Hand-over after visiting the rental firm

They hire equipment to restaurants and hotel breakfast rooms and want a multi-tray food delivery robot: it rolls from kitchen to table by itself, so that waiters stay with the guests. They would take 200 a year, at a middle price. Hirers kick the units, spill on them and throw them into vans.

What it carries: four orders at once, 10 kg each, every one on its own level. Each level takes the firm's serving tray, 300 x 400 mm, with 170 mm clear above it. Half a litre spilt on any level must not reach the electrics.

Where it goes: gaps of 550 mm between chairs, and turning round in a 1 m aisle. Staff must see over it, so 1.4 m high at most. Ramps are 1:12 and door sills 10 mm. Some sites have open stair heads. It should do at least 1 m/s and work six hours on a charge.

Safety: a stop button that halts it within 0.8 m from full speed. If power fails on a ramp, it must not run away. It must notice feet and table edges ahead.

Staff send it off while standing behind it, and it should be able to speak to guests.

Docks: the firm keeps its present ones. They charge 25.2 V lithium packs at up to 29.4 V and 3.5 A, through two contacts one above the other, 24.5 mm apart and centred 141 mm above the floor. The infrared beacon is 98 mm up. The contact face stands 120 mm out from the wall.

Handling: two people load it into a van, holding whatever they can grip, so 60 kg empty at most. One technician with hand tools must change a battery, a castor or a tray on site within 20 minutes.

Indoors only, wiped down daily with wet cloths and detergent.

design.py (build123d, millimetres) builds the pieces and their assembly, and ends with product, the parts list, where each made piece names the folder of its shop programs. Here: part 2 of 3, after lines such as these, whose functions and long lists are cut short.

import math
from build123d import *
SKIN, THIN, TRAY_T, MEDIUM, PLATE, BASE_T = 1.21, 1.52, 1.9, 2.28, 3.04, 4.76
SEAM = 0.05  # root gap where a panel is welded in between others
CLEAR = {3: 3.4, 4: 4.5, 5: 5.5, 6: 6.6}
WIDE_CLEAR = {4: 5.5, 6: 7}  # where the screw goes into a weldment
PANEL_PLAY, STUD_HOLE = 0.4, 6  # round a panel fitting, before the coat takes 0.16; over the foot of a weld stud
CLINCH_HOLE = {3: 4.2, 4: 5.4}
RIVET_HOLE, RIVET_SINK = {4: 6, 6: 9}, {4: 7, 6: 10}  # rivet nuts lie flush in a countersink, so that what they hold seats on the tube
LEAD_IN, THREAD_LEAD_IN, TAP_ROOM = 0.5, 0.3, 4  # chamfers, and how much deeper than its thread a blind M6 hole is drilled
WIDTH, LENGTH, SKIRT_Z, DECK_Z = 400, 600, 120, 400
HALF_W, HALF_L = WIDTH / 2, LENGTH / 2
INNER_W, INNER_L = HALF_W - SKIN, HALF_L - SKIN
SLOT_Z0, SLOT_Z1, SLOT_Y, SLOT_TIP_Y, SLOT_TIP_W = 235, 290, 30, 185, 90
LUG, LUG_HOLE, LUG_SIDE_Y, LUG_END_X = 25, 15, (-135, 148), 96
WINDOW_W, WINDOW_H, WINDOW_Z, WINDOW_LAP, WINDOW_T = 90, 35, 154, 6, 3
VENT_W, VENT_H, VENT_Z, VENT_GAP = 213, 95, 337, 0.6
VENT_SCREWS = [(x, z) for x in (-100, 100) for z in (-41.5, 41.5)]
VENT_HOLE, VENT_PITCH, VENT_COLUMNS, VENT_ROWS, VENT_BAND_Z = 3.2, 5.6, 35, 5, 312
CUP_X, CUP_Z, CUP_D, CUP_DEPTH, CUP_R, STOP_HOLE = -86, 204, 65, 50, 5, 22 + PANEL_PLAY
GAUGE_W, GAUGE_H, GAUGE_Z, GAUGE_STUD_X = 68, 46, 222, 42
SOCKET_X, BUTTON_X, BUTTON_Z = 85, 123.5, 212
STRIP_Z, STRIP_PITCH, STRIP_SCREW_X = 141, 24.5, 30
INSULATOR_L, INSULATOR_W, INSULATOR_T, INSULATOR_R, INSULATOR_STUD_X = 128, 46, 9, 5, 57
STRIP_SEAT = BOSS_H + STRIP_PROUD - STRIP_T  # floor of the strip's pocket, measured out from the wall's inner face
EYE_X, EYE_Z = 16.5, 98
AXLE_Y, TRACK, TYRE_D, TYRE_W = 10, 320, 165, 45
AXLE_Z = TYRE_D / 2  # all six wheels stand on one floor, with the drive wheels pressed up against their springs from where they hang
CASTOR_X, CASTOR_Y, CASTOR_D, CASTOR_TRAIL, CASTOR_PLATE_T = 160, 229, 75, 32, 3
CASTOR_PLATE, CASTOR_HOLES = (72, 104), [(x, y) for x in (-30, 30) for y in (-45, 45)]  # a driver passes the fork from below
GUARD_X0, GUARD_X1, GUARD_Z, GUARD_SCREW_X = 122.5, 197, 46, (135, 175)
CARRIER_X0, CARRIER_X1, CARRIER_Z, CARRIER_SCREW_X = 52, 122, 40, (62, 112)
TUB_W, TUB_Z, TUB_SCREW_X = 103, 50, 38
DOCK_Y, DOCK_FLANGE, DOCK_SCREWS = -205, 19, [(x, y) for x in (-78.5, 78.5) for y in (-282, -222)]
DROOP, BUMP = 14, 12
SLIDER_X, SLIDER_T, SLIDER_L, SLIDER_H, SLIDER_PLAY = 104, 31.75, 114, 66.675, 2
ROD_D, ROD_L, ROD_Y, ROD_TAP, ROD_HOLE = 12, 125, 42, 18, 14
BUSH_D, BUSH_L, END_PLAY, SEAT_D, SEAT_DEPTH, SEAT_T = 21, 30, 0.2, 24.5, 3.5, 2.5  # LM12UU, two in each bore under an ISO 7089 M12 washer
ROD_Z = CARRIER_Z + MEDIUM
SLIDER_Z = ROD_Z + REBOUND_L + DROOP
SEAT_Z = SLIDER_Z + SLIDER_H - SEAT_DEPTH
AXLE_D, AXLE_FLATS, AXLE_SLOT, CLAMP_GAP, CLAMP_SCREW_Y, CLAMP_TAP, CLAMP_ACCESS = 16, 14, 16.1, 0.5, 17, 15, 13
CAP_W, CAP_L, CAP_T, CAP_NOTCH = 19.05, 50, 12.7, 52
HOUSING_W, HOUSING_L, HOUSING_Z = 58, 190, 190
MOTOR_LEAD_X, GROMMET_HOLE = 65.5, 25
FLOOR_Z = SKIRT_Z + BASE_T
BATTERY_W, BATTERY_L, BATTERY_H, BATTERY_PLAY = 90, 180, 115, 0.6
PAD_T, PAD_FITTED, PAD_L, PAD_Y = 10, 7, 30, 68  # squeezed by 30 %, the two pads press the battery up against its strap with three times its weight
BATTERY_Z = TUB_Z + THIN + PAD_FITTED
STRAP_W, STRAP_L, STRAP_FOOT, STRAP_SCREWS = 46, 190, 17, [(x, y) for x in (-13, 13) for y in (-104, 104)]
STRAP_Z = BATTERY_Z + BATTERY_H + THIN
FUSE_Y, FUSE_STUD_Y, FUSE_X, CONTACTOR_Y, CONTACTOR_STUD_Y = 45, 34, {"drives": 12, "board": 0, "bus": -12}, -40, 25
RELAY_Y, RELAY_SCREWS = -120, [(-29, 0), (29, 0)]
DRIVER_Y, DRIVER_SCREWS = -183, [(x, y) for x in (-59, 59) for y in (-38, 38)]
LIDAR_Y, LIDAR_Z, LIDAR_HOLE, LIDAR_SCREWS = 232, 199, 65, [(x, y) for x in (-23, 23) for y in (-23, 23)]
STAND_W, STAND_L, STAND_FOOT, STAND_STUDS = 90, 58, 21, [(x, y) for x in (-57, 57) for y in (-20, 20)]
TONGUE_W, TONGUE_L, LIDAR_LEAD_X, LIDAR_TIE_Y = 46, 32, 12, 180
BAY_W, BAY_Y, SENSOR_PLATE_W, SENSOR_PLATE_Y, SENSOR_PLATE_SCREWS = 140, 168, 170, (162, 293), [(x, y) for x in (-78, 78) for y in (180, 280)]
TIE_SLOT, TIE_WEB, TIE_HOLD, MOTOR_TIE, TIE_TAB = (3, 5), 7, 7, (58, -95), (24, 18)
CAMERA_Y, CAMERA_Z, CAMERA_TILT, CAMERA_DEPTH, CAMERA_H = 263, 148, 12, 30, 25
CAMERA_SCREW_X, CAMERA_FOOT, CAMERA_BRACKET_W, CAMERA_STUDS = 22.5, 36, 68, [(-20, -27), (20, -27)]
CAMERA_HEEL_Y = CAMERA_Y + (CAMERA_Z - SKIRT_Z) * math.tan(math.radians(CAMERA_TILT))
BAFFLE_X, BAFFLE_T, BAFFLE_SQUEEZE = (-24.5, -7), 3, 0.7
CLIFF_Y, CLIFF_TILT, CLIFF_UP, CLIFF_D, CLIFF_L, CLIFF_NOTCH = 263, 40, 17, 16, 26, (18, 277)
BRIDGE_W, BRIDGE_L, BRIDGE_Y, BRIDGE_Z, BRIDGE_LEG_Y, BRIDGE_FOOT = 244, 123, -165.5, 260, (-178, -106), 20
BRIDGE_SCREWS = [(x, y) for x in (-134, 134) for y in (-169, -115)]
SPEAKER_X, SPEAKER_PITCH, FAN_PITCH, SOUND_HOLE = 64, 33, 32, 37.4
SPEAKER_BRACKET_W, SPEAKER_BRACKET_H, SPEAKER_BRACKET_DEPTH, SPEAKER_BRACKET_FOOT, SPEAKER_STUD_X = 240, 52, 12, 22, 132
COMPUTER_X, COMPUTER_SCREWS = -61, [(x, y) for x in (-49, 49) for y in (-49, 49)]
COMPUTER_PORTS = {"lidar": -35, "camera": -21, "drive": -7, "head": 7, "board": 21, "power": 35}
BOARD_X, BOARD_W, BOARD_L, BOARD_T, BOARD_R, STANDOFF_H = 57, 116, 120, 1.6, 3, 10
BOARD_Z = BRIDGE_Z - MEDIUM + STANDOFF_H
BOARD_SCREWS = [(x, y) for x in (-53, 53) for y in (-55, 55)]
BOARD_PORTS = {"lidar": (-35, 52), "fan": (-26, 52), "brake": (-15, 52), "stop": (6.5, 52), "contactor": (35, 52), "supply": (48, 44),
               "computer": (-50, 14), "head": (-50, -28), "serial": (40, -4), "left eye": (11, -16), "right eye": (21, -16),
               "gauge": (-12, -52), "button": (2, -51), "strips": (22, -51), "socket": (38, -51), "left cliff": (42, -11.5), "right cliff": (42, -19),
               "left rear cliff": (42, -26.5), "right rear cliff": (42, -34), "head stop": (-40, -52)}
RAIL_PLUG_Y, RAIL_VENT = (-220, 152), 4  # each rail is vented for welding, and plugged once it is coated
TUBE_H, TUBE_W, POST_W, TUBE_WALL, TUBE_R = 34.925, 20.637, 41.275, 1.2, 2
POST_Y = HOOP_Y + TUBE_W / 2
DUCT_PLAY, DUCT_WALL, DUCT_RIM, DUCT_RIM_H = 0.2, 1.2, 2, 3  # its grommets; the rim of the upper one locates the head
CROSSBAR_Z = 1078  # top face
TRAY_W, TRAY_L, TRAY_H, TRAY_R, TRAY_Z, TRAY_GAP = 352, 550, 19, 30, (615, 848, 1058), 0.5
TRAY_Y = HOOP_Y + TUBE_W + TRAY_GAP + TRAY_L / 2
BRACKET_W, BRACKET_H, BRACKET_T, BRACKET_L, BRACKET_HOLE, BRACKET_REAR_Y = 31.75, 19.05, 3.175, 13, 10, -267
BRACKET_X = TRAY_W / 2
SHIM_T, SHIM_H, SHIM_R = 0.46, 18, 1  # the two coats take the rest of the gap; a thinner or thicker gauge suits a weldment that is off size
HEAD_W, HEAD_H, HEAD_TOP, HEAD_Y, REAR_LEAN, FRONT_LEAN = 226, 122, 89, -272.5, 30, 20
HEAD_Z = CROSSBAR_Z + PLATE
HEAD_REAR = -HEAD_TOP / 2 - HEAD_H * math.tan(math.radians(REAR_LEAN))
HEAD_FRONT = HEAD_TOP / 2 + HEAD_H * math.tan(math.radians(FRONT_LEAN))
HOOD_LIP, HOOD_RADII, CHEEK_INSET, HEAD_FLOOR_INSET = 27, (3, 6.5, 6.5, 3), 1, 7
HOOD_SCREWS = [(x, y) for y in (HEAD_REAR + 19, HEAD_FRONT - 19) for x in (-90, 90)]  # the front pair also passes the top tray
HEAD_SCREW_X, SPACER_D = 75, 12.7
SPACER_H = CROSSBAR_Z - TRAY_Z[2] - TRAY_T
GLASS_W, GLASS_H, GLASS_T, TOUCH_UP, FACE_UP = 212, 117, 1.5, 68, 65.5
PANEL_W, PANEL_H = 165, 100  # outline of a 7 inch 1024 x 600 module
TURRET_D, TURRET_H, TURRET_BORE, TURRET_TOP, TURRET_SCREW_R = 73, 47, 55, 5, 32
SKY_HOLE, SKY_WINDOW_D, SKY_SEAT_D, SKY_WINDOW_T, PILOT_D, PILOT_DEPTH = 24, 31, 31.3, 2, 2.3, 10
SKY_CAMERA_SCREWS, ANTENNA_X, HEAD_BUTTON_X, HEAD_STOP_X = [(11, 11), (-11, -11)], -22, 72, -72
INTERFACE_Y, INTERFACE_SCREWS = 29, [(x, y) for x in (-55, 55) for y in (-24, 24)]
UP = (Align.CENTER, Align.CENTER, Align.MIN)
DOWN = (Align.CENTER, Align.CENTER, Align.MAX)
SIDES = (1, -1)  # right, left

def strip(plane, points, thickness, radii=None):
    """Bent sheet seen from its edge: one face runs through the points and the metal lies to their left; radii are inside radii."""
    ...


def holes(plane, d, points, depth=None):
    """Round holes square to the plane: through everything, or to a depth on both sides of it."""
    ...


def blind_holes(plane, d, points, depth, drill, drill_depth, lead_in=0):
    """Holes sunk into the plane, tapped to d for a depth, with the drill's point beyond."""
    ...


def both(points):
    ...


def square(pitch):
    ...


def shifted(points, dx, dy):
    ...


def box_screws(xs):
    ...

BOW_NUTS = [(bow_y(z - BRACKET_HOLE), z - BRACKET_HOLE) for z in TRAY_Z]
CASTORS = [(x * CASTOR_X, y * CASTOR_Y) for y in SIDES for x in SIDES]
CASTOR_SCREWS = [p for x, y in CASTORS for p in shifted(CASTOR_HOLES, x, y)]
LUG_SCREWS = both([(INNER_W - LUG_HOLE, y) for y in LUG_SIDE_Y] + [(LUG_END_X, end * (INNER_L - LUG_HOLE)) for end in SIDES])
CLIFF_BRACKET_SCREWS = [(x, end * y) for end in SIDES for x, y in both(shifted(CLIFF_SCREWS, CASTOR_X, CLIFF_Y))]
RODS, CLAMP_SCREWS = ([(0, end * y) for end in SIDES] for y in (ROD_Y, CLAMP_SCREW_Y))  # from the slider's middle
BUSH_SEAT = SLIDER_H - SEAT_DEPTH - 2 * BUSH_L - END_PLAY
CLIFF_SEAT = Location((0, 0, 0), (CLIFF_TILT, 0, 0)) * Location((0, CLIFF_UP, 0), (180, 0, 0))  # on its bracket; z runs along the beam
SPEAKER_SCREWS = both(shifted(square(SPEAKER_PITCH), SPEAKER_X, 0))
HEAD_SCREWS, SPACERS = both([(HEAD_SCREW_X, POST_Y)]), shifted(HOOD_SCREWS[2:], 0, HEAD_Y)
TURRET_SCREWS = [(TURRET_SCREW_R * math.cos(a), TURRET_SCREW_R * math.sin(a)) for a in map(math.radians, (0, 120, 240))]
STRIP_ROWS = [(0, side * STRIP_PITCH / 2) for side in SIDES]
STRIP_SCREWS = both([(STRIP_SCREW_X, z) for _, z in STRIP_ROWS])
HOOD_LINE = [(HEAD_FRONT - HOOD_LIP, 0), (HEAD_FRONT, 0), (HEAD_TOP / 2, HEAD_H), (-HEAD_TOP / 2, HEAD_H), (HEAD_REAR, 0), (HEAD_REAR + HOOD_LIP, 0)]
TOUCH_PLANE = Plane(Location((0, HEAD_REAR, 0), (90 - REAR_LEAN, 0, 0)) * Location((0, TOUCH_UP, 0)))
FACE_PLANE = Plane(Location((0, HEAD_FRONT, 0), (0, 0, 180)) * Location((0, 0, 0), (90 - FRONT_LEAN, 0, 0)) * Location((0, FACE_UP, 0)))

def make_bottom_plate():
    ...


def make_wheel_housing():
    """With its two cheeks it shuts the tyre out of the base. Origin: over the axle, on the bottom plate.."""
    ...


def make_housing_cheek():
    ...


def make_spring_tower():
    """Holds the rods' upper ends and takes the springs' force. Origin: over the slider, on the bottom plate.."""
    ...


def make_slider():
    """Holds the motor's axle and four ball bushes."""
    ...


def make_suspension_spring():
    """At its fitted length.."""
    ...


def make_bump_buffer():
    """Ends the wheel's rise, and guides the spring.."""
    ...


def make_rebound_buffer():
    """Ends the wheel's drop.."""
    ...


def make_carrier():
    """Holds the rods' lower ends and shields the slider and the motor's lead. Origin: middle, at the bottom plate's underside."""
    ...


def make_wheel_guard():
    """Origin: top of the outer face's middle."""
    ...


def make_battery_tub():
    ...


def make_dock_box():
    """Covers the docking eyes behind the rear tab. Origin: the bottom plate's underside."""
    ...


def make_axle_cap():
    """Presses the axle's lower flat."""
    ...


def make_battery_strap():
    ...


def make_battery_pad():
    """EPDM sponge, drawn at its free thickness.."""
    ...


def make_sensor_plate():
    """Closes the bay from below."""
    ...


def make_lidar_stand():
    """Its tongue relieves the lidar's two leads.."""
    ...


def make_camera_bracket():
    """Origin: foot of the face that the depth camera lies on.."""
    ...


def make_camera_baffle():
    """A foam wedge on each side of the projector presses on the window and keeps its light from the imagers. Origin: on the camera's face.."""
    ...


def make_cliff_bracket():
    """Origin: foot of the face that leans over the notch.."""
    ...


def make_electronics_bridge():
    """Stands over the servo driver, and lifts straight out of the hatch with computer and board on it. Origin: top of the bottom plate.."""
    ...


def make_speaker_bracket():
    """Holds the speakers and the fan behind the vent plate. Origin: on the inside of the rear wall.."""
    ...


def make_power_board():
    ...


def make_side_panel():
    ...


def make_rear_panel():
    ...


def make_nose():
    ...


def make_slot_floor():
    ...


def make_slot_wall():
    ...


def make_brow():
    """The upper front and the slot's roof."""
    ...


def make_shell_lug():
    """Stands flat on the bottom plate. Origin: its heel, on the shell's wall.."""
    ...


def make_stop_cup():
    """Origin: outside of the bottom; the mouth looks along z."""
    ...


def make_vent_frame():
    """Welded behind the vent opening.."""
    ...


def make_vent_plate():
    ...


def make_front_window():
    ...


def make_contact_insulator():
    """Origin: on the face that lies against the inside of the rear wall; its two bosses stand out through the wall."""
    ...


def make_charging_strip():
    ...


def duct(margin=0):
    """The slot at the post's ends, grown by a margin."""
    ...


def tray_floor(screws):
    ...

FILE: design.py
def make_top_tray_floor():
    return tray_floor(shifted(SPACERS, 0, -TRAY_Y))


def make_tray_rim():
    x, y = TRAY_W / 2, TRAY_L / 2
    line = [(0.1, -y), (x, -y), (x, y), (-x, y), (-x, -y), (-0.1, -y)]  # its butt weld lies behind the post
    with BuildPart() as rim:
        extrude(strip(Plane.XY, line, PLATE, [TRAY_R - PLATE] * 4), TRAY_H, dir=(0, 0, 1))
    return rim.part


def make_tray_bracket():
    """A slice of aluminium angle. Origin: middle of its heel."""
    with BuildPart() as bracket:
        with BuildSketch():
            Rectangle(BRACKET_W, BRACKET_T, align=Align.MIN)
            Rectangle(BRACKET_T, BRACKET_H, align=Align.MIN)
        extrude(amount=BRACKET_L / 2, both=True)
        holes(Plane.YZ, WIDE_CLEAR[4], [(BRACKET_HOLE, 0)])
    return bracket.part


def make_tray_shim():
    """Goes between bracket and hoop once the tray is in."""
    with BuildPart() as shim:
        with BuildSketch():
            RectangleRounded(SHIM_H, BRACKET_L, SHIM_R)
        extrude(amount=SHIM_T / 2, both=True)
        Hole(WIDE_CLEAR[4] / 2)
    return shim.part


# ---- Head: origin under the turret, at the hood's lower edge

def make_hood():
    with BuildPart() as hood:
        extrude(strip(Plane.YZ, HOOD_LINE, THIN, HOOD_RADII), HEAD_W / 2, both=True)
        with BuildSketch(TOUCH_PLANE, FACE_PLANE):
            RectangleRounded(PANEL_W + 1, PANEL_H + 1, 1)
        extrude(amount=-2 * THIN, mode=Mode.SUBTRACT)
        top = Plane.XY.offset(HEAD_H)
        holes(top, CLEAR[3], TURRET_SCREWS + SKY_CAMERA_SCREWS, 5)
        holes(top, 12, [(0, 0)], 5)
        holes(top, 6.35 + PANEL_PLAY, [(ANTENNA_X, 0)], 5)
        holes(top, 19 + PANEL_PLAY, [(HEAD_BUTTON_X, 0)], 5)
        holes(top, STOP_HOLE, [(HEAD_STOP_X, 0)], 5)
        holes(Plane.XY, CLINCH_HOLE[4], HOOD_SCREWS, 3)
    return hood.part


def make_cheek():
    with BuildPart() as cheek:
        with BuildSketch(Plane.YZ) as outline:
            Polygon(*HOOD_LINE[1:5], align=None)
            offset(amount=-THIN - SEAM, kind=Kind.INTERSECTION)
            for corner, radius in zip(HOOD_LINE[1:5], HOOD_RADII):
                fillet(outline.vertices().sort_by_distance(corner)[0], radius - SEAM)
        extrude(amount=THIN / 2, both=True)
    return cheek.part


def make_head_floor():
    with BuildPart() as floor:
        with BuildSketch():
            with Locations((0, (HEAD_REAR + HEAD_FRONT) / 2)):
                RectangleRounded(HEAD_W - 2 * CHEEK_INSET, HEAD_FRONT - HEAD_REAR - 2 * HEAD_FLOOR_INSET, 2)
            with Locations((0, POST_Y - HEAD_Y)):
                add(duct(DUCT_RIM + 2 * DUCT_PLAY), mode=Mode.SUBTRACT)
        extrude(amount=-PLATE)
        holes(Plane.XY, CLEAR[4], HOOD_SCREWS)
        holes(Plane.XY, CLINCH_HOLE[4], shifted(HEAD_SCREWS, 0, -HEAD_Y))
        holes(Plane.XY, CLINCH_HOLE[3], shifted(INTERFACE_SCREWS, 0, INTERFACE_Y))
    return floor.part


def make_head_spacer():
    """Welded round a screw hole of the top tray, it stands as high as the rim and keeps a spill in.."""
    with BuildPart() as spacer:
        Cylinder(SPACER_D / 2, SPACER_H, align=UP)
        Hole(WIDE_CLEAR[4] / 2)
    return spacer.part


def make_turret():
    with BuildPart() as turret:
        Cylinder(TURRET_D / 2, TURRET_H, align=UP)
        Cylinder(TURRET_BORE / 2, TURRET_H - TURRET_TOP, align=UP, mode=Mode.SUBTRACT)
        with Locations((0, 0, TURRET_H)):
            CounterBoreHole(SKY_HOLE / 2, SKY_SEAT_D / 2, SKY_WINDOW_T)
        chamfer(turret.edges().group_by(Axis.Z)[-1], LEAD_IN)
        blind_holes(Plane((0, 0, 0), (1, 0, 0), (0, 0, -1)), PILOT_D, TURRET_SCREWS, PILOT_DEPTH, PILOT_D, PILOT_DEPTH)
    return turret.part


def make_turret_window():
    with BuildPart() as pane:
        Cylinder(SKY_WINDOW_D / 2, SKY_WINDOW_T, align=DOWN)
    return pane.part


# ---- Bought units

def ring(inner, outer, z0, z1):
    """Adds a ring about z, by diameters."""
    with Locations((0, 0, z0)):
        add(Solid.make_cylinder(outer / 2, z1 - z0) - Solid.make_cylinder(inner / 2, z1 - z0))


def blocks(size, points, align=UP):
    with Locations(*points):
        Box(*size, align=align)


# Hub motor: z is its axis and points outboard
HUB_D, HUB_W, MAGNET_D, STATOR_D, STACK, BEARING_Z = 130, 42, 122, 114, 24, (-21, 9)
AXLE_SHOULDER, AXLE_END = (SLIDER_X + face * SLIDER_T / 2 - TRACK / 2 for face in SIDES)


def make_motor_axle():
    with BuildPart() as axle:
        ring(8, AXLE_D, AXLE_END, AXLE_SHOULDER)
        Box(AXLE_FLATS, TYRE_D, TYRE_D, mode=Mode.INTERSECT)
        ring(8, 20, AXLE_SHOULDER, BEARING_Z[0])
        ring(8, 17, BEARING_Z[0], BEARING_Z[1] + 10)
    return axle.part


def make_motor_stator():
    with BuildPart() as stator:
        ring(76, STATOR_D, -STACK / 2, STACK / 2)
        with PolarLocations(STATOR_D / 2, 27):
            Box(28, 4.5, STACK, mode=Mode.SUBTRACT)
        ring(24, 76, -2, 2)
        ring(17, 24, BEARING_Z[0] + 10, BEARING_Z[1])
    return stator.part


def make_motor_winding():
    with BuildPart() as winding:
        ring(86, STATOR_D - 5, STACK / 2, STACK / 2 + 4)
        ring(86, STATOR_D - 5, -STACK / 2 - 4, -STACK / 2)
        with PolarLocations(STATOR_D / 2 - 8.5, 27):
            Box(9, 4, STACK + 2)
    return winding.part


def make_motor_encoder():
    """Reader and Hall sensors, on the stator's hub."""
    with BuildPart() as board:
        ring(24, 66, -8, -6.4)
        with Locations((0, 0, -8)), PolarLocations(26, 3):
            Box(5, 5, 2, align=DOWN)
    return board.part


def make_motor_back_iron():
    """The steel drum between hub and cover; the magnets are bonded into it, and it carries their flux."""
    with BuildPart() as drum:
        ring(MAGNET_D, HUB_D, 3 - HUB_W / 2, HUB_W / 2 - 4)
    return drum.part


def make_motor_hub():
    with BuildPart() as hub:
        ring(MAGNET_D, HUB_D, HUB_W / 2 - 4, HUB_W / 2)
        ring(35, MAGNET_D, HUB_W / 2 - 4, HUB_W / 2 - 1.5)
        ring(35, 42, BEARING_Z[1], HUB_W / 2)
        with Locations((0, 0, HUB_W / 2 - 1.5)):
            Cylinder(21, 3, align=UP)
    return hub.part


def make_motor_cover():
    """With the encoder's magnet ring."""
    with BuildPart() as cover:
        ring(35, HUB_D, -HUB_W / 2, 3 - HUB_W / 2)
        ring(35, 42, -HUB_W / 2, BEARING_Z[0] + 10)
        ring(46, 58, -HUB_W / 2, BEARING_Z[0] + 10)
        with Locations((0, 0, -HUB_W / 2)), PolarLocations(HUB_D / 2 - 4, 6):
            Cylinder(3, 1.5, align=DOWN)
    return cover.part


def make_motor_magnets():
    with BuildPart() as magnets:
        ring(STATOR_D + 1, MAGNET_D, -STACK / 2, STACK / 2)
        with PolarLocations(STATOR_D / 2, 30):
            Box(5, 1.2, STACK, mode=Mode.SUBTRACT)
    return magnets.part


def make_bearing_inner_ring():
    """6003, with its balls."""
    with BuildPart() as inner:
        ring(17, 23, 0, 10)
        with Locations((0, 0, 5)), PolarLocations(13, 10):
            Sphere(2.35)
    return inner.part


def make_bearing_outer_ring():
    """6003, with its two seals."""
    with BuildPart() as outer:
        ring(30.8, 35, 0, 10)
        ring(23.1, 31, 0.4, 1.4)
        ring(23.1, 31, 8.6, 9.6)
    return outer.part


def make_tyre():
    with BuildPart() as tyre:
        ring(HUB_D, TYRE_D, -TYRE_W / 2, TYRE_W / 2)
        fillet(tyre.edges().filter_by(GeomType.CIRCLE).group_by(SortBy.RADIUS)[-1], 12)
        with Locations((0, 0, -6), (0, 0, 6)):
            Torus(TYRE_D / 2, 1.2, mode=Mode.SUBTRACT)
    return tyre.part


# Castor: the origin is the top of its plate on the swivel axis; the wheel trails toward -y.
CASTOR_AXLE = (0, -CASTOR_TRAIL, CASTOR_D / 2 - SKIRT_Z)
CROWN_Z, FORK_D, FORK_W, FORK_T = -14, 67, 50, 3


def make_castor_plate():
    with BuildPart() as plate:
        with BuildSketch():
            RectangleRounded(*CASTOR_PLATE, 8)
        extrude(amount=-CASTOR_PLATE_T)
        holes(Plane.XY, CLEAR[5], CASTOR_HOLES)
        Cylinder(26, 8, align=DOWN)  # upper ball race
        Cylinder(6, FORK_T - CROWN_Z + 0.1, align=DOWN)  # king pin
        with Locations((0, 0, CROWN_Z - FORK_T - 0.1)):
            Cylinder(10, 3, align=DOWN)
    return plate.part


def make_castor_fork():
    _, axle_y, axle_z = CASTOR_AXLE
    leg_y = axle_y - 25
    with BuildPart() as fork:
        with BuildSketch(Plane.XY.offset(CROWN_Z)):
            Circle(FORK_D / 2)
            Rectangle(FORK_W, -leg_y, align=(Align.CENTER, Align.MAX))
        extrude(amount=axle_z - CROWN_Z - 9)
        with BuildSketch(Plane.XY.offset(CROWN_Z - FORK_T)):
            Circle(FORK_D / 2 - FORK_T)
            Rectangle(FORK_W - 2 * FORK_T, -2 * leg_y, align=(Align.CENTER, Align.MAX))
        extrude(amount=-SKIRT_Z, mode=Mode.SUBTRACT)
        with BuildSketch(Plane.YZ):  # the round front is cut off aslant, and the legs fall away behind the crown
            Polygon((FORK_D / 2 + 1, CROWN_Z - 12), (axle_y + 7, axle_z - 10), (FORK_D / 2 + 1, axle_z - 10), align=None)
            Polygon((-FORK_D / 2 - 2, CROWN_Z + 1), (leg_y - 1, CROWN_Z + 1), (leg_y - 1, CROWN_Z - 15), (-FORK_D / 2 - 2, CROWN_Z - 9), align=None)
        extrude(amount=FORK_D, both=True, mode=Mode.SUBTRACT)
        with BuildSketch(Plane.XY.offset(CROWN_Z)):
            Circle(FORK_D)
            Circle(FORK_D / 2, mode=Mode.SUBTRACT)
        extrude(amount=-9, mode=Mode.SUBTRACT)
        ring(12.2, 54, CROWN_Z, -8.05)  # lower ball race
        Hole(6.1)
        with Locations(Location(CASTOR_AXLE, (0, 90, 0))):
            Cylinder(4, FORK_W + 16)
        with BuildSketch(*[Plane((side * FORK_W / 2, axle_y, axle_z), z_dir=(side, 0, 0)) for side in SIDES]):
            RegularPolygon(6.5, 6, major_radius=False)
        extrude(amount=7)
    return fork.part


def make_castor_wheel():
    with BuildPart() as wheel:
        ring(8.1, CASTOR_D, -15, 15)
        fillet(wheel.edges().filter_by(GeomType.CIRCLE).group_by(SortBy.RADIUS)[-1], 12)
        with Locations((0, 0, -15), (0, 0, 15)):
            Cylinder(23, 4, mode=Mode.SUBTRACT)
        ring(8.1, 18, FORK_T + 0.1 - FORK_W / 2, FORK_W / 2 - FORK_T - 0.1)
    return wheel.part


def make_guide_rod():
    with BuildPart() as rod:
        Cylinder(ROD_D / 2, ROD_L, align=UP)
        chamfer(rod.edges().filter_by(GeomType.CIRCLE), LEAD_IN)
        for end in (Plane.YX, Plane.XY.offset(ROD_L)):
            blind_holes(end, 6, [(0, 0)], ROD_TAP, 5, ROD_TAP + TAP_ROOM)
    return rod.part


def make_ball_bush():
    with BuildPart() as bush:
        Cylinder(BUSH_D / 2, BUSH_L, align=UP)
        chamfer(bush.edges().filter_by(GeomType.CIRCLE), 0.4)
        with Locations((0, 0, 0), (0, 0, BUSH_L)):  # the end seals lie a little inside the sleeve
            Cylinder(8.7, 1.2, mode=Mode.SUBTRACT)
        Hole(ROD_D / 2 + 0.02)
    return bush.part


LIDAR_NECK = SLOT_Z0 + 1.5 - LIDAR_Z
PLUG_L = 12  # every unit is drawn with the keyed plugs of its leads in their sockets


def make_lidar_base():
    with BuildPart() as base:
        with BuildSketch():
            RectangleRounded(62, 62, 6)
        extrude(amount=31)
        Cylinder(31, LIDAR_NECK, align=UP)
        Cylinder(5, LIDAR_NECK + 15, align=UP)  # spindle
        blocks((14, PLUG_L, 11), both([(LIDAR_LEAD_X, -31)]), (Align.CENTER, Align.MAX, Align.MIN))
        holes(Plane.XY, 3, LIDAR_SCREWS, 7)
    return base.part


def make_lidar_head():
    with BuildPart() as head:
        Cylinder(25, 45, align=UP)
        fillet(head.edges().group_by(Axis.Z)[-1], 3)
        Cylinder(5.05, 14.5, align=UP, mode=Mode.SUBTRACT)
        holes(Plane.XZ.offset(-25), 12, both([(8, 28)]), 5)  # sender and receiver
    return head.part


def make_depth_camera():
    """Origin: middle of the back."""
    with BuildPart() as camera:
        with BuildSketch(Plane.XZ):
            SlotOverall(90, CAMERA_H)
        extrude(amount=-CAMERA_DEPTH)
        holes(Plane.XZ.offset(-CAMERA_DEPTH), 10, [(x, 0) for x in (-32, -17, 3, 32)], 1.5)
        holes(Plane.XZ, 3, both([(CAMERA_SCREW_X, 0)]), 5)
        blocks((PLUG_L + 2, 7, 11), [(-43, 12, 0)], (Align.MAX, Align.CENTER, Align.CENTER))
    return camera.part


BATTERY_POLES = {"plus": (35, -62), "minus": (35, -76), "board": (35, -48)}


def make_battery():
    with BuildPart() as battery:
        Box(BATTERY_W, BATTERY_L, BATTERY_H, align=UP)
        fillet(battery.edges(), 4)
        blocks((11, 40, PLUG_L), [(*BATTERY_POLES["plus"], BATTERY_H)])
    return battery.part


def stud_foot(width, stud_y):
    with BuildSketch() as foot:
        RectangleRounded(width, 2 * stud_y + 14, 4)
        with Locations((0, stud_y), (0, -stud_y)):
            Circle(3, mode=Mode.SUBTRACT)
    return foot.sketch


def make_fuse_holder():
    with BuildPart() as holder:
        extrude(stud_foot(38, FUSE_STUD_Y), 3)
        Box(38, 50, 14, align=UP)
        blocks((34, 10, 22), [(0, -18), (0, 18)])
        blocks((6, 20, 26), [(x, 0) for x in FUSE_X.values()])  # blade fuses
    return holder.part


def make_contactor():
    with BuildPart() as relay:
        extrude(stud_foot(32, CONTACTOR_STUD_Y), 3)
        Box(32, 32, 26, align=UP)
        blocks((9, 10, 36), square(16))  # battery side, two tabs on the driver's side, and the coil
    return relay.part


RELAY_H, RELAY_PORTS = 36, {"right": (12, 6), "left": (-12, 6), "coil": (0, 10)}


def make_phase_relay():
    with BuildPart() as relay:
        with BuildSketch():
            RectangleRounded(72, 32, 4)
        extrude(amount=3)
        Box(44, 32, RELAY_H, align=UP)
        blocks((10, 10, PLUG_L), [(*p, RELAY_H) for p in RELAY_PORTS.values()])
        holes(Plane.XY, CLEAR[4], RELAY_SCREWS)
    return relay.part


DRIVER_H = 32
DRIVER_PORTS = {"right": (38, 33), "left": (-38, 33), "plus": (8, 33), "minus": (-8, 33), "bus": (-38, -25), "brake": (38, -25),
                "right phases": (23, 33), "left phases": (-23, 33)}


def make_servo_driver():
    with BuildPart() as driver:
        Box(130, 90, 3, align=UP)
        Box(104, 90, DRIVER_H, align=UP)
        with Locations((0, -6, DRIVER_H)), GridLocations(7, 0, 7, 1):
            Box(3.5, 60, 10, mode=Mode.SUBTRACT)
        blocks((14, 11, PLUG_L), [(*p, DRIVER_H) for p in DRIVER_PORTS.values()])
        holes(Plane.XY, CLEAR[4], DRIVER_SCREWS)
    return driver.part


COMPUTER_L, COMPUTER_FOOT, COMPUTER_PORT_Z, AUDIO_X = 112, 3, 15, (-7, 27)


def make_computer():
    with BuildPart() as computer:
        Box(110, COMPUTER_L, 42, align=UP)
        fillet(computer.edges().filter_by(Axis.Y).group_by(Axis.Z)[-1], 3)
        with Locations((0, 0, 42)), GridLocations(8, 0, 12, 1):
            Box(5, COMPUTER_L, 18, mode=Mode.SUBTRACT)
        blocks((12, PLUG_L, 10), [(x, COMPUTER_L / 2, COMPUTER_PORT_Z) for x in COMPUTER_PORTS.values()], (Align.CENTER, Align.MIN, Align.CENTER))
        blocks((8, 6, 6), [(x, -COMPUTER_L / 2, COMPUTER_PORT_Z) for x in AUDIO_X], (Align.CENTER, Align.MAX, Align.CENTER))
        with Locations(*[(x, y, COMPUTER_FOOT) for x, y in COMPUTER_SCREWS]):  # its corners are cut back for the screws
            Box(14, 15, 42, align=UP, mode=Mode.SUBTRACT)
        holes(Plane.XY, CLEAR[4], COMPUTER_SCREWS)
    return computer.part


def make_speaker():
    """The flange's back lies on z = 0 and the sound goes to +z."""
    with BuildPart() as speaker:
        with BuildSketch():
            RectangleRounded(40, 40, 3)
        extrude(amount=2)
        Cone(13, 18, 8, align=DOWN)
        Cylinder(15, 18, align=DOWN)
        with Locations((0, 0, 2)):
            Cone(6, 16.5, 6, align=DOWN, mode=Mode.SUBTRACT)
        holes(Plane.XY, 3.2, square(SPEAKER_PITCH))
    return speaker.part


def make_fan_frame():
    with BuildPart() as frame:
        with BuildSketch():
            RectangleRounded(40, 40, 3)
            Circle(SOUND_HOLE / 2, mode=Mode.SUBTRACT)
        extrude(amount=10)
        Cylinder(10.5, 2, align=UP)
        Cylinder(1.5, 8, align=UP)
        with PolarLocations(14.5, 3):
            Box(10, 3, 2, align=UP)
        holes(Plane.XY, 3.5, square(FAN_PITCH))
    return frame.part


def make_fan_rotor():
    with BuildPart() as rotor:
        with Locations((0, 0, 6)), PolarLocations(13.5, 7):
            Box(8, 8.5, 0.8, rotation=(38, 0, 0))
        ring(3.1, 21, 2.1, 9.5)
    return rotor.part


# Panel fittings: the origin is on the panel's outer face, and z points out of it

def make_stop_body():
    with BuildPart() as body:
        Cylinder(14.75, 11, align=UP)
        fillet(body.edges().group_by(Axis.Z)[-1], 1.2)
        Cylinder(11, 13, align=DOWN)
        holes(Plane.XY.offset(11), 18.2, [(0, 0)], 6)
    return body.part


def make_stop_head():
    with BuildPart() as head:
        with Locations((0, 0, 20)):
            Cylinder(15, 19, align=UP)
        fillet(head.edges().group_by(Axis.Z)[-1], 6)
        with Locations((0, 0, 10)):
            Cylinder(9, 10, align=UP)
    return head.part


def make_stop_contacts():
    with BuildPart() as contacts:
        blocks((30, 38, 6), [(0, 0, -13)], DOWN)
        blocks((9.8, 38, 28), [(-5, 0, -19), (5, 0, -19)], DOWN)
    return contacts.part


def make_gauge():
    with BuildPart() as gauge:
        Box(GAUGE_W - 0.4, GAUGE_H - 0.4, 20, align=DOWN)
        blocks((2 * GAUGE_STUD_X + 12, GAUGE_H + 6, 3), [(0, 0, -SKIN)], DOWN)
        blocks((8, 6, PLUG_L), [(30, 0, -20)], DOWN)
        holes(Plane.XY, 6, both([(GAUGE_STUD_X, 0)]))
    return gauge.part


def make_charging_socket():
    with BuildPart() as socket:
        with BuildSketch():
            RectangleRounded(14, 14, 2)
        extrude(amount=2)
        Cylinder(6, 14, align=DOWN)
        holes(Plane.XY, 6.3, [(0, 0)], 8)
        with Locations((0, 0, -1)):
            Cylinder(1.2, 10, align=DOWN)
        blocks((2.2, 8, 4.5), [(0, 0, -14)], DOWN)
    return socket.part

def make_push_button(barrel, bezel, height):
    """Cap and body are drawn as one."""
    with BuildPart() as button:
        Cylinder(bezel / 2, height, align=UP)
        fillet(button.edges().group_by(Axis.Z)[-1], 1.2)
        Cylinder(barrel / 2, 16, align=DOWN)
        Cylinder(barrel / 2 - 1.5, 30, align=DOWN)
        blocks((12, 6, 7), [(0, 0, -30)], DOWN)
    return button.part


def make_eye_barrel():
    with BuildPart() as barrel:
        Cylinder(13, 2.5, align=UP)
        fillet(barrel.edges().group_by(Axis.Z)[-1], 1.5)
        Cylinder(8, 26, align=DOWN)
        with Locations((0, 0, 2.5)):
            Cone(7, 8.5, 2.5, align=DOWN, mode=Mode.SUBTRACT)
        holes(Plane.XY, 14, [(0, 0)], 3)
    return barrel.part


def make_eye_lens():
    with BuildPart() as lens:
        with Locations((0, 0, -1)):
            Cylinder(7, 2, align=DOWN)
    return lens.part


def make_cliff_sensor():
    with BuildPart() as barrel:
        Cylinder(10, 3, align=UP)
        Cylinder(CLIFF_D / 2, CLIFF_L, align=DOWN)
        holes(Plane.XY.offset(3), 12, [(0, 0)], 1)  # its window
    return barrel.part


def make_rail_plug():
    with BuildPart() as plug:
        Cone(3, 2.5, 0.6, align=UP)
        Cylinder(RAIL_VENT / 2 + 0.1, TUBE_WALL, align=DOWN)
        with Locations((0, 0, -TUBE_WALL)):
            Cone(RAIL_VENT / 2 - 0.5, RAIL_VENT / 2 + 0.4, 3, align=DOWN)
    return plug.part


def make_ring_terminal():
    with BuildPart() as terminal:
        with BuildSketch(), Locations((4, 0)):
            SlotCenterToCenter(8, 7)
        extrude(amount=0.8)
        with Locations((8, 0, 0)):
            Cylinder(2.5, 12, align=UP)
        Hole(1.6)
    return terminal.part


def make_display():
    """Cover glass with its tape, and the panel behind it."""
    with BuildPart() as display:
        with BuildSketch():
            RectangleRounded(GLASS_W, GLASS_H, 6)
        extrude(amount=GLASS_T)
        Box(PANEL_W, PANEL_H, 6, align=DOWN)
        blocks((90, 30, 4), [(0, 5, -6)], DOWN)
        blocks((14, 6, 6), [(0, 0, -10)], DOWN)
    return display.part


def make_ceiling_camera():
    with BuildPart() as camera:
        Box(30, 30, 26, align=UP)
        Cylinder(8, TURRET_H - SKY_WINDOW_T - 1, align=UP)
        Box(8, 6, 8, align=DOWN)
        holes(Plane.XY, 3, SKY_CAMERA_SCREWS, 6)
    return camera.part


def make_antenna():
    with BuildPart() as antenna:
        Cylinder(4, 34, align=UP)
        fillet(antenna.edges().group_by(Axis.Z)[-1], 3)
        Cylinder(3.175, 10, align=DOWN)
    return antenna.part


INTERFACE_PORTS = {"power": (10, -6), "network": (-10, -6), "touch": (-38, -18), "face": (34, -18), "camera": (0, 14), "antenna": (-22, 14), "button": (44, 8)}


def make_interface_board():
    with BuildPart() as board:
        with BuildSketch():
            RectangleRounded(120, 58, 3)
        extrude(amount=BOARD_T)
        blocks((12, 8, 10), [(*p, 0) for p in INTERFACE_PORTS.values()])
        blocks((18, 18, 8), [(22, 15), (-40, 4)])  # processor and radio under their sinks
        holes(Plane.XY, 3.2, INTERFACE_SCREWS)
    return board.part


# ---- Standard parts

CAP_HEADS = {3: (5.5, 2.5), 4: (7, 3), 5: (8.5, 4), 6: (10, 5)}  # ISO 4762: head, key
BUTTON_HEADS = {3: (5.7, 1.65, 2), 4: (7.6, 2.2, 2.5), 6: (10.5, 3.3, 4)}  # ISO 7380: head, height, key


def hexagon(z, flats):
    with BuildSketch(Plane.XY.offset(z)) as sketch:
        RegularPolygon(flats / 2, 6, major_radius=False)
    return sketch.sketch


def shank(d, length):
    with BuildPart() as part:
        Cylinder(d / 2, length, align=DOWN)
        chamfer(part.edges().group_by(Axis.Z)[0], d / 10)
    return part.part


def make_cap_screw(d, length):
    head, key = CAP_HEADS[d]
    with BuildPart() as screw:
        Cylinder(head / 2, d, align=UP)
        chamfer(screw.edges().group_by(Axis.Z)[-1], d / 10)
        add(shank(d, length))
        extrude(hexagon(d, key), -0.55 * d, mode=Mode.SUBTRACT)
    return screw.part


def make_button_screw(d, length):
    head, height, key = BUTTON_HEADS[d]
    with BuildPart() as screw:
        with BuildSketch(Plane.XZ):
            with BuildLine():
                Polyline((0.6 * key, height), (0, height), (0, 0), (head / 2, 0), (head / 2, 0.15 * height))
                RadiusArc((0.6 * key, height), (head / 2, 0.15 * height), 0.6 * head)
            make_face()
        revolve(axis=Axis.Z)
        add(shank(d, length))
        extrude(hexagon(height, key), -0.6 * height, mode=Mode.SUBTRACT)
    return screw.part


def make_flanged_screw(length):
    """ISO 7380-2 M4."""
    with BuildPart() as screw:
        add(make_button_screw(4, length))
        Cylinder(4.7, 0.8, align=UP)
    return screw.part


def make_countersunk_screw():
    """ISO 10642 M3 x 10."""
    with BuildPart() as screw:
        Cone(1.5, 3.36, 1.86, align=DOWN)
        add(shank(3, 10))
        extrude(hexagon(0, 2), -1.2, mode=Mode.SUBTRACT)
    return screw.part


def make_tapping_screw():
    with BuildPart() as screw:
        Cylinder(2.75, 2.4, align=UP)
        fillet(screw.edges().group_by(Axis.Z)[-1], 1)
        Cylinder(1.45, 7.2, align=DOWN)
        with Locations((0, 0, -7.2)):
            Cone(0.3, 1.45, 2.3, align=DOWN)
        with Locations((0, 0, 2.4)), PolarLocations(0, 2, angular_range=180):
            Box(3, 0.7, 2.4, mode=Mode.SUBTRACT)
    return screw.part


def make_nut(d, flats, height, collar=None):
    """A hexagon nut; collar is (diameter, from, to) of a flange or a nylon insert."""
    with BuildPart() as nut:
        extrude(hexagon(0, flats), height)
        if collar:
            ring(d, *collar)
        Hole(d / 2)
    return nut.part


def make_sleeve(bore, *steps):
    """Clinch nuts, standoffs, spacers, seals and ring nuts: rings of (diameter, from, to) on one bore."""
    with BuildPart() as sleeve:
        for step in steps:
            ring(bore, *step)
    return sleeve.part


def make_grommet(hole, panel, rim=1.6):
    """A nylon snap-in grommet with four barbed fingers; the panel lies under z = 0."""
    with BuildPart() as grommet:
        Cylinder(hole / 2 - 0.1, panel + 0.1, align=DOWN)
        with Locations((0, 0, -panel - 0.1)):
            Cone(hole / 2 - 0.6, hole / 2 + 0.5, 4, align=DOWN)
        with Locations((0, 0, -panel)), PolarLocations(0, 2, angular_range=180):
            Box(2 * hole, 2, 2 * hole, mode=Mode.SUBTRACT)
        Cylinder(hole / 2 + 2, rim, align=UP)
        Hole(hole / 2 - 1.5)
    return grommet.part


def make_rivet_nut(d, length, thread):
    """Drawn without the bulge that setting raises behind the wall."""
    with BuildPart() as nut:
        Cone(RIVET_HOLE[d] / 2, RIVET_SINK[d] / 2, (RIVET_SINK[d] - RIVET_HOLE[d]) / 2, align=DOWN)
        ring(d, RIVET_HOLE[d] - 0.1, -length, 0)
        with Locations((0, 0, thread - length)):
            Cylinder(0.6 * d, length, align=UP, mode=Mode.SUBTRACT)
    return nut.part


def make_cable_tie():
    """Drawn round a lead that runs along y on a sheet's face at z = 0, and round the web between two slots."""
    with BuildPart() as tie:
        with BuildSketch(Plane.XZ), Locations((0, (TIE_HOLD - MEDIUM) / 2)):
            RectangleRounded(TIE_WEB + 2.4, TIE_HOLD + MEDIUM + 2.4, 1.2)
            Rectangle(TIE_WEB, TIE_HOLD + MEDIUM, mode=Mode.SUBTRACT)
        extrude(amount=1.8, both=True)
        blocks((6.4, 6.2, 4.6), [(0, 0, TIE_HOLD)])
    return tie.part


def make_weld_stud(length):
    with BuildPart() as stud:
        Cylinder(2.75, 1, align=UP)
        Cylinder(2, length, align=UP)
    return stud.part


# ---- Props: an order on its way to the table. Each stands on z = 0; a heap or a row of slices is one solid, and the basket's rolled rim is full

BASKET_AT, PLATTER_AT, DISH_AT = (-14, -118), (25, -22), (52, -28)
BASKET_T, CHINA_T = 1, 3


def make_basket():
    with BuildPart() as basket:
        revolve(strip(Plane.XZ, [(0, 0), (120, 0), (142, 84)], BASKET_T, [40]), Axis.Z)
        with Locations((0, 0, 52)), PolarLocations(130, 24):
            Box(40, 22, 44, mode=Mode.SUBTRACT)
        ring(250, 308, 80, 96)
        fillet(basket.edges().filter_by(GeomType.CIRCLE).group_by(SortBy.RADIUS)[-1], 7)
    return basket.part


def make_fruit():
    with BuildPart() as fruit:
        with Locations((0, 0, 45)), PolarLocations(58, 5):
            Sphere(48)
        with Locations((0, 0, 112)), PolarLocations(50, 4, 20):
            Sphere(42)
        split(bisect_by=Plane.XY)
    return fruit.part


def make_platter():
    with BuildPart() as platter:
        with BuildSketch():
            Rectangle(150, 150)
        with BuildSketch(Plane.XY.offset(18)):
            Rectangle(216, 216)
        loft()
        offset(amount=-CHINA_T, openings=platter.faces().sort_by(Axis.Z)[-1], kind=Kind.INTERSECTION)
    return platter.part


def make_pineapple():
    with BuildPart() as slices:
        with Locations((25, -12, 36)):
            Cylinder(34, 75, rotation=(0, 90, 0))
            with GridLocations(15, 0, 6, 1):
                Cylinder(38, 13, rotation=(0, 90, 0))
        split(bisect_by=Plane.XY)
    return slices.part


def make_dish():
    with BuildPart() as dish:
        revolve(strip(Plane.XZ, [(0, 0), (82, 0), (94, 13), (116, 16)], CHINA_T), Axis.Z)
    return dish.part


def make_melon():
    with BuildPart() as slices:
        with BuildSketch():
            with Locations((0, 18), (-8, -18)):
                RectangleRounded(124, 38, 8)
        extrude(amount=28)
    return slices.part


# ---- Places

ABOVE, BELOW, AHEAD, BEHIND, RIGHT, LEFT = (0, 0, 1), (0, 0, -1), (0, 1, 0), (0, -1, 0), (1, 0, 0), (-1, 0, 0)


def facing(way, x, y, z, across=None):
    """A place whose z axis points that way."""
    return Plane((x, y, z), across or (ABOVE if way[0] else RIGHT), way).location


def level(points, z, way=ABOVE):
    return [facing(way, x, y, z) for x, y in points]


def on_rear(points, inset=0, way=BEHIND):
    """Places on the rear wall, from (x, z), so far in from its outer face."""
    return [facing(way, x, inset - HALF_L, z) for x, z in points]


def handed(x, y, z):
    """The right place, and the left one turned half round."""
    return [Location((side * x, y, z), (0, 0, 90 - 90 * side)) for side in SIDES]


def lead(d, finish, *corners, start="frame", carried=0):
    """A cable along straight runs, with bends of a little over three diameters; its first points may ride on another body."""
    path = [Vector(c) for c in corners]
    ways = [(b - a).normalized() for a, b in zip(path, path[1:])]
    points = [(path[0], ways[0])]
    for corner, a, b in zip(path[1:], ways, ways[1:]):
        reach = 3.2 * d * math.tan(math.radians(a.get_angle(b) / 2))
        points += [(corner - a * reach, a), (corner + b * reach, b)]
    points.append((path[-1], ways[-1]))
    return {"d": d, "finish": finish + " rubber", "through": [[start if k < carried else "frame", list(p), list(way)] for k, (p, way) in enumerate(points)]}


def rise(x, y, z0, z1):
    return [(x, y, z0), (x, y, z1)]


def to_board(port, z, dx=0, dy=0):
    return rise(*shifted([BOARD_PORTS[port]], BOARD_X + dx, BRIDGE_Y + dy)[0], z, BOARD_Z + BOARD_T)


def from_ahead(port, z, dx=0, dy=0):
    """The same, after a straight run over the board's front edge."""
    drop = to_board(port, z, dx, dy)
    return [(drop[0][0], BRIDGE_Y + BRIDGE_L / 2 + 20, z), *drop]


def from_relay(port, z):
    return rise(*shifted([RELAY_PORTS[port]], 0, RELAY_Y)[0], FLOOR_Z + RELAY_H + PLUG_L, z)


def to_driver(port, z):
    return rise(*shifted([DRIVER_PORTS[port]], 0, DRIVER_Y)[0], z, FLOOR_Z + DRIVER_H + PLUG_L)


def to_interface(port, z):
    return rise(*shifted([INTERFACE_PORTS[port]], 0, HEAD_Y + INTERFACE_Y)[0], z, CROSSBAR_Z + STANDOFF_H + 10)


def from_battery(pole, z):
    return rise(*shifted([BATTERY_POLES[pole]], 0, AXLE_Y)[0], BATTERY_Z + BATTERY_H + PLUG_L, z)


def from_computer(port, y, z):
    x, port_z = COMPUTER_X + COMPUTER_PORTS[port], BRIDGE_Z + COMPUTER_PORT_Z
    return [(x, BRIDGE_Y + COMPUTER_L / 2 + PLUG_L, port_z), *rise(x, y, port_z, z)]


def from_display(plane):
    return [plane.from_local_coords((0, 0, depth)) + Vector(0, HEAD_Y, HEAD_Z) for depth in (-16, -30)]


def named(piece, numbers):
    """Copies of a piece: so many, or those of these numbers."""
    return [f"{piece}-{n}" for n in (range(1, numbers + 1) if isinstance(numbers, int) else numbers)]


def share(piece, k, each):
    """The k-th set of so many copies, from 0."""
    return named(piece, range(k * each + 1, (k + 1) * each + 1))


def put(copies, way=None, travel=40):
    return {"put": [copies] if isinstance(copies, str) else copies, **({"from": way, "travel": travel} if way else {})}


def joined(copies, to, how):
    return [[copy, to, how] for copy in copies]


def made(name, material, finish, **words):
    return {name: {"folder": name.lower().replace(" ", "_"), "material": material, "finish": finish, **words}}


def unit(sold_as, parts):
    """A bought unit: for each of its parts the material, finish, grams and any threads."""
    return {name: {"bought": sold_as, "material": material, "finish": finish, "grams": grams, **({"threads": threads} if threads else {})}
            for name, (material, finish, grams, *threads) in parts.items()}


def thread(male, d, pitch, z0, z1, x=0, y=0):
    return {"male": male, "d": d, "pitch": pitch, "from": [x, y, z0], "to": [x, y, z1]}


if __name__ == "__main__":
    cap, button = make_cap_screw, make_button_screw
    m3x6, m4x8, m6x20, button_m4, flanged, countersunk = cap(3, 6), cap(4, 8), cap(6, 20), button(4, 8), make_flanged_screw(16), make_countersunk_screw()
    lock_nut, tie = make_nut(3, 5.5, 2.4, (5.2, 2.4, 4)), make_cable_tie()
    standoff, clinch_m4 = make_sleeve(3, (4.2, 0, STANDOFF_H)), make_sleeve(4, (5.4, -0.9, 0), (7.9, 0, 2))
    flange_nut, stud, display = make_nut(4, 7, 4.6, (10, 0, 0.8)), make_weld_stud(10), make_display()
    motors = [facing(way, side * TRACK / 2, AXLE_Y, AXLE_Z) for side, way in zip(SIDES, (RIGHT, LEFT))]
    bearings = [motor * Location((0, 0, z)) for motor in motors for z in BEARING_Z]
    sliders, rods = both([(SLIDER_X, AXLE_Y)]), both(shifted(RODS, SLIDER_X, AXLE_Y))
    cliff_brackets = [Location((x, math.copysign(CLIFF_Y, y), FLOOR_Z), (0, 0, 0 if y > 0 else 180)) for x, y in CASTORS]
    cliff_sensors = [place * CLIFF_SEAT for place in cliff_brackets]
    castors = [Location((x, y, SKIRT_Z), (0, 0, 0 if y > 0 else 180)) for x, y in CASTORS]
    lugs = [place for side in SIDES for place in [Location((side * INNER_W, y, FLOOR_Z), (0, 0, 90 - 90 * side)) for y in LUG_SIDE_Y]
            + [Location((side * LUG_END_X, end * INNER_L, FLOOR_Z), (0, 0, 90 * end)) for end in SIDES]]
    strap_studs = [(0, AXLE_Y + y + end * pitch) for y, pitch in ((FUSE_Y, FUSE_STUD_Y), (CONTACTOR_Y, CONTACTOR_STUD_Y)) for end in SIDES]
    gauge_studs, insulator_studs, eyes = both([(GAUGE_STUD_X, GAUGE_Z)]), both([(INSULATOR_STUD_X, STRIP_Z)]), both([(EYE_X, EYE_Z)])
    sensor_studs = shifted(STAND_STUDS, 0, LIDAR_Y) + shifted(CAMERA_STUDS, 0, CAMERA_HEEL_Y)
    camera = Location((0, CAMERA_Y, CAMERA_Z), (CAMERA_TILT, 0, 0))
    terminals, strip_inset = shifted(STRIP_ROWS, 0, STRIP_Z), SKIN - STRIP_SEAT
    stop, stop_inset = [(CUP_X, CUP_Z)], CUP_DEPTH
    speaker_inset, speaker_studs = SKIN + SPEAKER_BRACKET_DEPTH - THIN, both([(SPEAKER_STUD_X, VENT_BAND_Z)])
    speaker_screws, fan_screws = shifted(SPEAKER_SCREWS, 0, VENT_BAND_Z), shifted(square(FAN_PITCH), 0, VENT_BAND_Z)
    fan = on_rear([(0, VENT_BAND_Z)], speaker_inset + THIN, AHEAD)[0]
    wall_nuts = [place for studs, grip in ((gauge_studs, 3), (insulator_studs, INSULATOR_T), (speaker_studs, THIN)) for place in on_rear(studs, SKIN + grip, AHEAD)]
    brackets = [(side, BRACKET_X, y, z) for z, (bow_at, _) in zip(TRAY_Z, BOW_NUTS) for side in SIDES for y in (BRACKET_REAR_Y, bow_at)]
    head = Location((0, HEAD_Y, HEAD_Z))
    head_top = HEAD_Z + HEAD_H
    head_stop = Location((HEAD_STOP_X, HEAD_Y, head_top))
    hood_screws = shifted(HOOD_SCREWS, 0, HEAD_Y)
    interface_screws = shifted(INTERFACE_SCREWS, 0, HEAD_Y + INTERFACE_Y)
    board_screws, computer_screws = shifted(BOARD_SCREWS, BOARD_X, BRIDGE_Y), shifted(COMPUTER_SCREWS, COMPUTER_X, BRIDGE_Y)

    def copies(piece, places):
        return [place * piece for place in places]

    assembly = Compound(children=[
        Location((0, 0, SKIRT_Z)) * make_bottom_plate(),  # Bottom plate-1
        *copies(make_wheel_housing(), level(both([(TRACK / 2, AXLE_Y)]), FLOOR_Z)),  # Wheel housing
        *copies(make_housing_cheek(), level(both([(TRACK / 2 + face * (HOUSING_W - MEDIUM) / 2, AXLE_Y) for face in SIDES]), FLOOR_Z)),  # Housing cheek
        *copies(make_spring_tower(), level(sliders, FLOOR_Z)),  # Spring tower
        *copies(make_carrier(), handed((CARRIER_X0 + CARRIER_X1) / 2, AXLE_Y, SKIRT_Z)),  # Carrier
        *copies(button_m4, level(box_screws(CARRIER_SCREW_X), SKIRT_Z - MEDIUM, BELOW)),  # Carrier screw
        *copies(make_wheel_guard(), handed(GUARD_X1, AXLE_Y, SKIRT_Z)),  # Wheel guard
        *copies(button_m4, level(box_screws(GUARD_SCREW_X), SKIRT_Z - MEDIUM, BELOW)),  # Guard screw
        Location((0, AXLE_Y, SKIRT_Z)) * make_battery_tub(),  # Battery tub-1
        *copies(button_m4, level(box_screws([TUB_SCREW_X]), SKIRT_Z - THIN, BELOW)),  # Tub screw
        Location((0, 0, SKIRT_Z)) * make_dock_box(),  # Dock box-1
        *copies(button_m4, level(DOCK_SCREWS, SKIRT_Z - THIN, BELOW)),  # Dock box screw
        *copies(make_guide_rod(), level(rods, ROD_Z)),  # Guide rod
        *copies(button(6, 16), level(rods, CARRIER_Z, BELOW) + level(rods, ROD_Z + ROD_L + PLATE)),  # Rod screw
        *copies(make_rebound_buffer(), level(rods, ROD_Z)),  # Rebound buffer
        *copies(make_slider(), level(sliders, SLIDER_Z)),  # Slider
        *copies(make_ball_bush(), level(rods, SLIDER_Z + BUSH_SEAT) + level(rods, SLIDER_Z + BUSH_SEAT + BUSH_L)),  # Ball bush
        *copies(make_sleeve(13, (24, 0, SEAT_T)), level(rods, SEAT_Z)),  # Spring seat
        *copies(make_suspension_spring(), level(rods, SEAT_Z + SEAT_T)),  # Suspension spring
        *copies(make_bump_buffer(), level(rods, SEAT_Z + SEAT_T + BUMP)),  # Bump buffer
        *copies(make_axle_cap(), level(sliders, AXLE_Z - AXLE_FLATS / 2)),  # Axle cap
        *copies(cap(6, 25), level(both(shifted(CLAMP_SCREWS, SLIDER_X, AXLE_Y)), AXLE_Z - AXLE_FLATS / 2 - CAP_T, BELOW)),  # Axle cap screw
        *copies(make_motor_axle(), motors),  # Motor axle
        *copies(make_motor_stator(), motors),  # Motor stator
        *copies(make_motor_winding(), motors),  # Motor winding
        *copies(make_motor_encoder(), motors),  # Motor encoder
        *copies(make_bearing_inner_ring(), bearings),  # Motor bearing inner ring
        *copies(make_bearing_outer_ring(), bearings),  # Motor bearing outer ring
        *copies(make_motor_hub(), motors),  # Motor hub
        *copies(make_motor_back_iron(), motors),  # Motor back iron
        *copies(make_motor_cover(), motors),  # Motor cover
        *copies(make_motor_magnets(), motors),  # Motor magnets
        *copies(make_tyre(), motors),  # Tyre
        *copies(make_grommet(GROMMET_HOLE, BASE_T), level(both([(MOTOR_LEAD_X, AXLE_Y)]), FLOOR_Z)),  # Motor grommet
        *copies(make_castor_plate(), castors),  # Castor plate
        *copies(make_castor_fork(), castors),  # Castor fork
        *copies(make_castor_wheel(), [castor * Location(CASTOR_AXLE, (0, 90, 0)) for castor in castors]),  # Castor wheel
        *copies(cap(5, 8), level(CASTOR_SCREWS, SKIRT_Z - CASTOR_PLATE_T, BELOW)),  # Castor screw
        *copies(make_battery_pad(), level([(0, AXLE_Y + end * PAD_Y) for end in SIDES], TUB_Z + THIN)),  # Battery pad
        Location((0, AXLE_Y, BATTERY_Z)) * make_battery(),  # Battery-1
        Location((0, AXLE_Y, FLOOR_Z)) * make_battery_strap(),  # Battery strap-1
        *copies(cap(4, 6), level(shifted(STRAP_SCREWS, 0, AXLE_Y), FLOOR_Z + THIN)),  # Strap screw
        *copies(stud, level(strap_studs, STRAP_Z) + on_rear(gauge_studs, SKIN, AHEAD) + level(sensor_studs, SKIRT_Z) + on_rear(speaker_studs, SKIN, AHEAD)),  # Weld stud
        *copies(make_weld_stud(16), on_rear(insulator_studs, SKIN, AHEAD)),  # Long weld stud
        *copies(flange_nut, level(strap_studs, STRAP_Z + 3) + wall_nuts),  # Flange nut
        Location((0, 0, SKIRT_Z)) * make_sensor_plate(),  # Sensor plate-1
        *copies(button_m4, level(SENSOR_PLATE_SCREWS, SKIRT_Z - MEDIUM, BELOW)),  # Sensor plate screw
        *copies(flange_nut, level(sensor_studs, SKIRT_Z + MEDIUM)),  # Sensor nut
        Location((0, AXLE_Y + FUSE_Y, STRAP_Z)) * make_fuse_holder(),  # Main fuse-1
        Location((0, AXLE_Y + CONTACTOR_Y, STRAP_Z)) * make_contactor(),  # Contactor-1
        Location((0, DRIVER_Y, FLOOR_Z)) * make_servo_driver(),  # Servo driver-1
        *copies(m4x8, level(shifted(DRIVER_SCREWS, 0, DRIVER_Y), FLOOR_Z + 3)),  # Driver screw
        Location((0, RELAY_Y, FLOOR_Z)) * make_phase_relay(),  # Phase relay-1
        *copies(m4x8, level(shifted(RELAY_SCREWS, 0, RELAY_Y), FLOOR_Z + 3)),  # Relay screw
        *copies(make_cliff_bracket(), cliff_brackets),  # Cliff bracket
        *copies(cap(4, 6), level(CLIFF_BRACKET_SCREWS, FLOOR_Z + MEDIUM)),  # Cliff bracket screw
        *copies(make_cliff_sensor(), cliff_sensors),  # Cliff sensor
        *copies(make_nut(CLIFF_D, 19, 4), [place * facing(BELOW, 0, 0, -MEDIUM) for place in cliff_sensors]),  # Cliff sensor nut
        Location((0, LIDAR_Y, SKIRT_Z)) * make_lidar_stand(),  # Lidar stand-1
        Location((0, LIDAR_Y, LIDAR_Z)) * make_lidar_base(),  # Lidar base-1
        Location((0, LIDAR_Y, LIDAR_Z + LIDAR_NECK + 0.5)) * make_lidar_head(),  # Lidar rotor-1
        *copies(cap(3, 8), level(shifted(LIDAR_SCREWS, 0, LIDAR_Y), LIDAR_Z - MEDIUM, BELOW)),  # Lidar screw
        Location((0, CAMERA_HEEL_Y, SKIRT_Z)) * make_camera_bracket(),  # Camera bracket-1
        camera * make_depth_camera(),  # Depth camera-1
        *copies(m3x6, [camera * facing(BEHIND, side * CAMERA_SCREW_X, -MEDIUM, 0) for side in SIDES]),  # Depth camera screw
        *copies(make_camera_baffle(), [camera * Location((x, CAMERA_DEPTH, 0)) for x in BAFFLE_X]),  # Camera baffle
        Location((0, 0, FLOOR_Z)) * make_electronics_bridge(),  # Electronics bridge-1
        *copies(m4x8, level(BRIDGE_SCREWS, FLOOR_Z + MEDIUM)),  # Bridge screw
        *copies(tie, level(both([MOTOR_TIE]), BRIDGE_Z - MEDIUM, BELOW) + level(both([(LIDAR_LEAD_X, LIDAR_TIE_Y)]), LIDAR_Z)),  # Cable tie
        Location((COMPUTER_X, BRIDGE_Y, BRIDGE_Z)) * make_computer(),  # Navigation computer-1
        *copies(m4x8, level(computer_screws, BRIDGE_Z + COMPUTER_FOOT)),  # Computer screw
        *copies(standoff, level(board_screws, BRIDGE_Z - MEDIUM) + level(interface_screws, CROSSBAR_Z)),  # Standoff
        Location((BOARD_X, BRIDGE_Y, BOARD_Z)) * make_power_board(),  # Power board-1
        *copies(m3x6, level(board_screws, BOARD_Z + BOARD_T) + level(interface_screws, CROSSBAR_Z + STANDOFF_H + BOARD_T)),  # Board screw
        *copies(make_speaker_bracket(), on_rear([(0, VENT_BAND_Z)], SKIN, AHEAD)),  # Speaker bracket
        *copies(make_speaker(), on_rear(both([(SPEAKER_X, VENT_BAND_Z)]), speaker_inset)),  # Speaker
        *copies(button(3, 10), on_rear(speaker_screws, speaker_inset - 2)),  # Speaker screw
        *copies(lock_nut, on_rear(speaker_screws, speaker_inset + THIN, AHEAD)),  # Speaker nut
        fan * make_fan_frame(),  # Fan frame-1
        fan * make_fan_rotor(),  # Fan rotor-1
        *copies(cap(3, 18), on_rear(fan_screws, speaker_inset)),  # Fan screw
        *copies(lock_nut, on_rear(fan_screws, speaker_inset + THIN + 10, AHEAD)),  # Fan nut
        *copies(make_side_panel(), level(both([(HALF_W - SKIN / 2, 0)]), 0)),  # Side panel
        Location() * make_rear_panel(),  # Rear panel-1
        Location() * make_nose(),  # Nose-1
        Location() * make_slot_floor(),  # Slot floor-1
        Location() * make_slot_wall(),  # Slot wall-1
        Location() * make_brow(),  # Brow-1
        *copies(make_shell_lug(), lugs),  # Shell lug
        *copies(clinch_m4, level(LUG_SCREWS, FLOOR_Z + MEDIUM)),  # Lug nut
        *copies(flanged, level(LUG_SCREWS, SKIRT_Z, BELOW)),  # Shell screw
        facing(BEHIND, 0, INNER_L, WINDOW_Z) * make_front_window(),  # Front window-1
        *copies(make_vent_frame(), on_rear([(0, VENT_Z)], SKIN + PLATE)),  # Vent frame
        *copies(make_vent_plate(), on_rear([(0, VENT_Z)], SKIN)),  # Vent plate
        *copies(button(3, 6), on_rear(shifted(VENT_SCREWS, 0, VENT_Z))),  # Vent screw
        *copies(make_stop_cup(), on_rear(stop, stop_inset + SKIN)),  # Stop cup
        *copies(make_stop_body(), on_rear(stop, stop_inset) + [head_stop]),  # Stop button body
        *copies(make_stop_head(), on_rear(stop, stop_inset) + [head_stop]),  # Stop button head
        *copies(make_sleeve(22, (29, 0, 6)), on_rear(stop, stop_inset + SKIN, AHEAD) + [facing(BELOW, HEAD_STOP_X, HEAD_Y, head_top - THIN)]),  # Stop button nut
        *copies(make_stop_contacts(), on_rear(stop, stop_inset) + [head_stop]),  # Stop button contacts
        *copies(make_gauge(), on_rear([(0, GAUGE_Z)])),  # Battery gauge
        *copies(make_charging_socket(), on_rear([(SOCKET_X, BUTTON_Z)])),  # Charging socket
        *copies(make_nut(12, 14, 4.3), on_rear([(SOCKET_X, BUTTON_Z)], SKIN, AHEAD)),  # Charging socket nut
        *copies(make_push_button(22, 26, 5), on_rear([(BUTTON_X, BUTTON_Z)])),  # Power button
        *copies(make_nut(22, 25, 3), on_rear([(BUTTON_X, BUTTON_Z)], SKIN, AHEAD)),  # Power button nut

        *copies(make_contact_insulator(), on_rear([(0, STRIP_Z)], SKIN)),  # Contact insulator
        *copies(make_charging_strip(), on_rear(terminals, strip_inset)),  # Charging strip
        *copies(make_ring_terminal(), on_rear(terminals, strip_inset, AHEAD)),  # Ring terminal
        *copies(button(3, 5), on_rear(terminals, strip_inset + 0.8, AHEAD)),  # Terminal screw
        *copies(cap(3, 10), on_rear(shifted(STRIP_SCREWS, 0, STRIP_Z), SKIN + INSULATOR_T, AHEAD)),  # Strip screw
        *copies(make_eye_barrel(), on_rear(eyes)),  # Docking eye
        *copies(make_eye_lens(), on_rear(eyes)),  # Docking eye lens
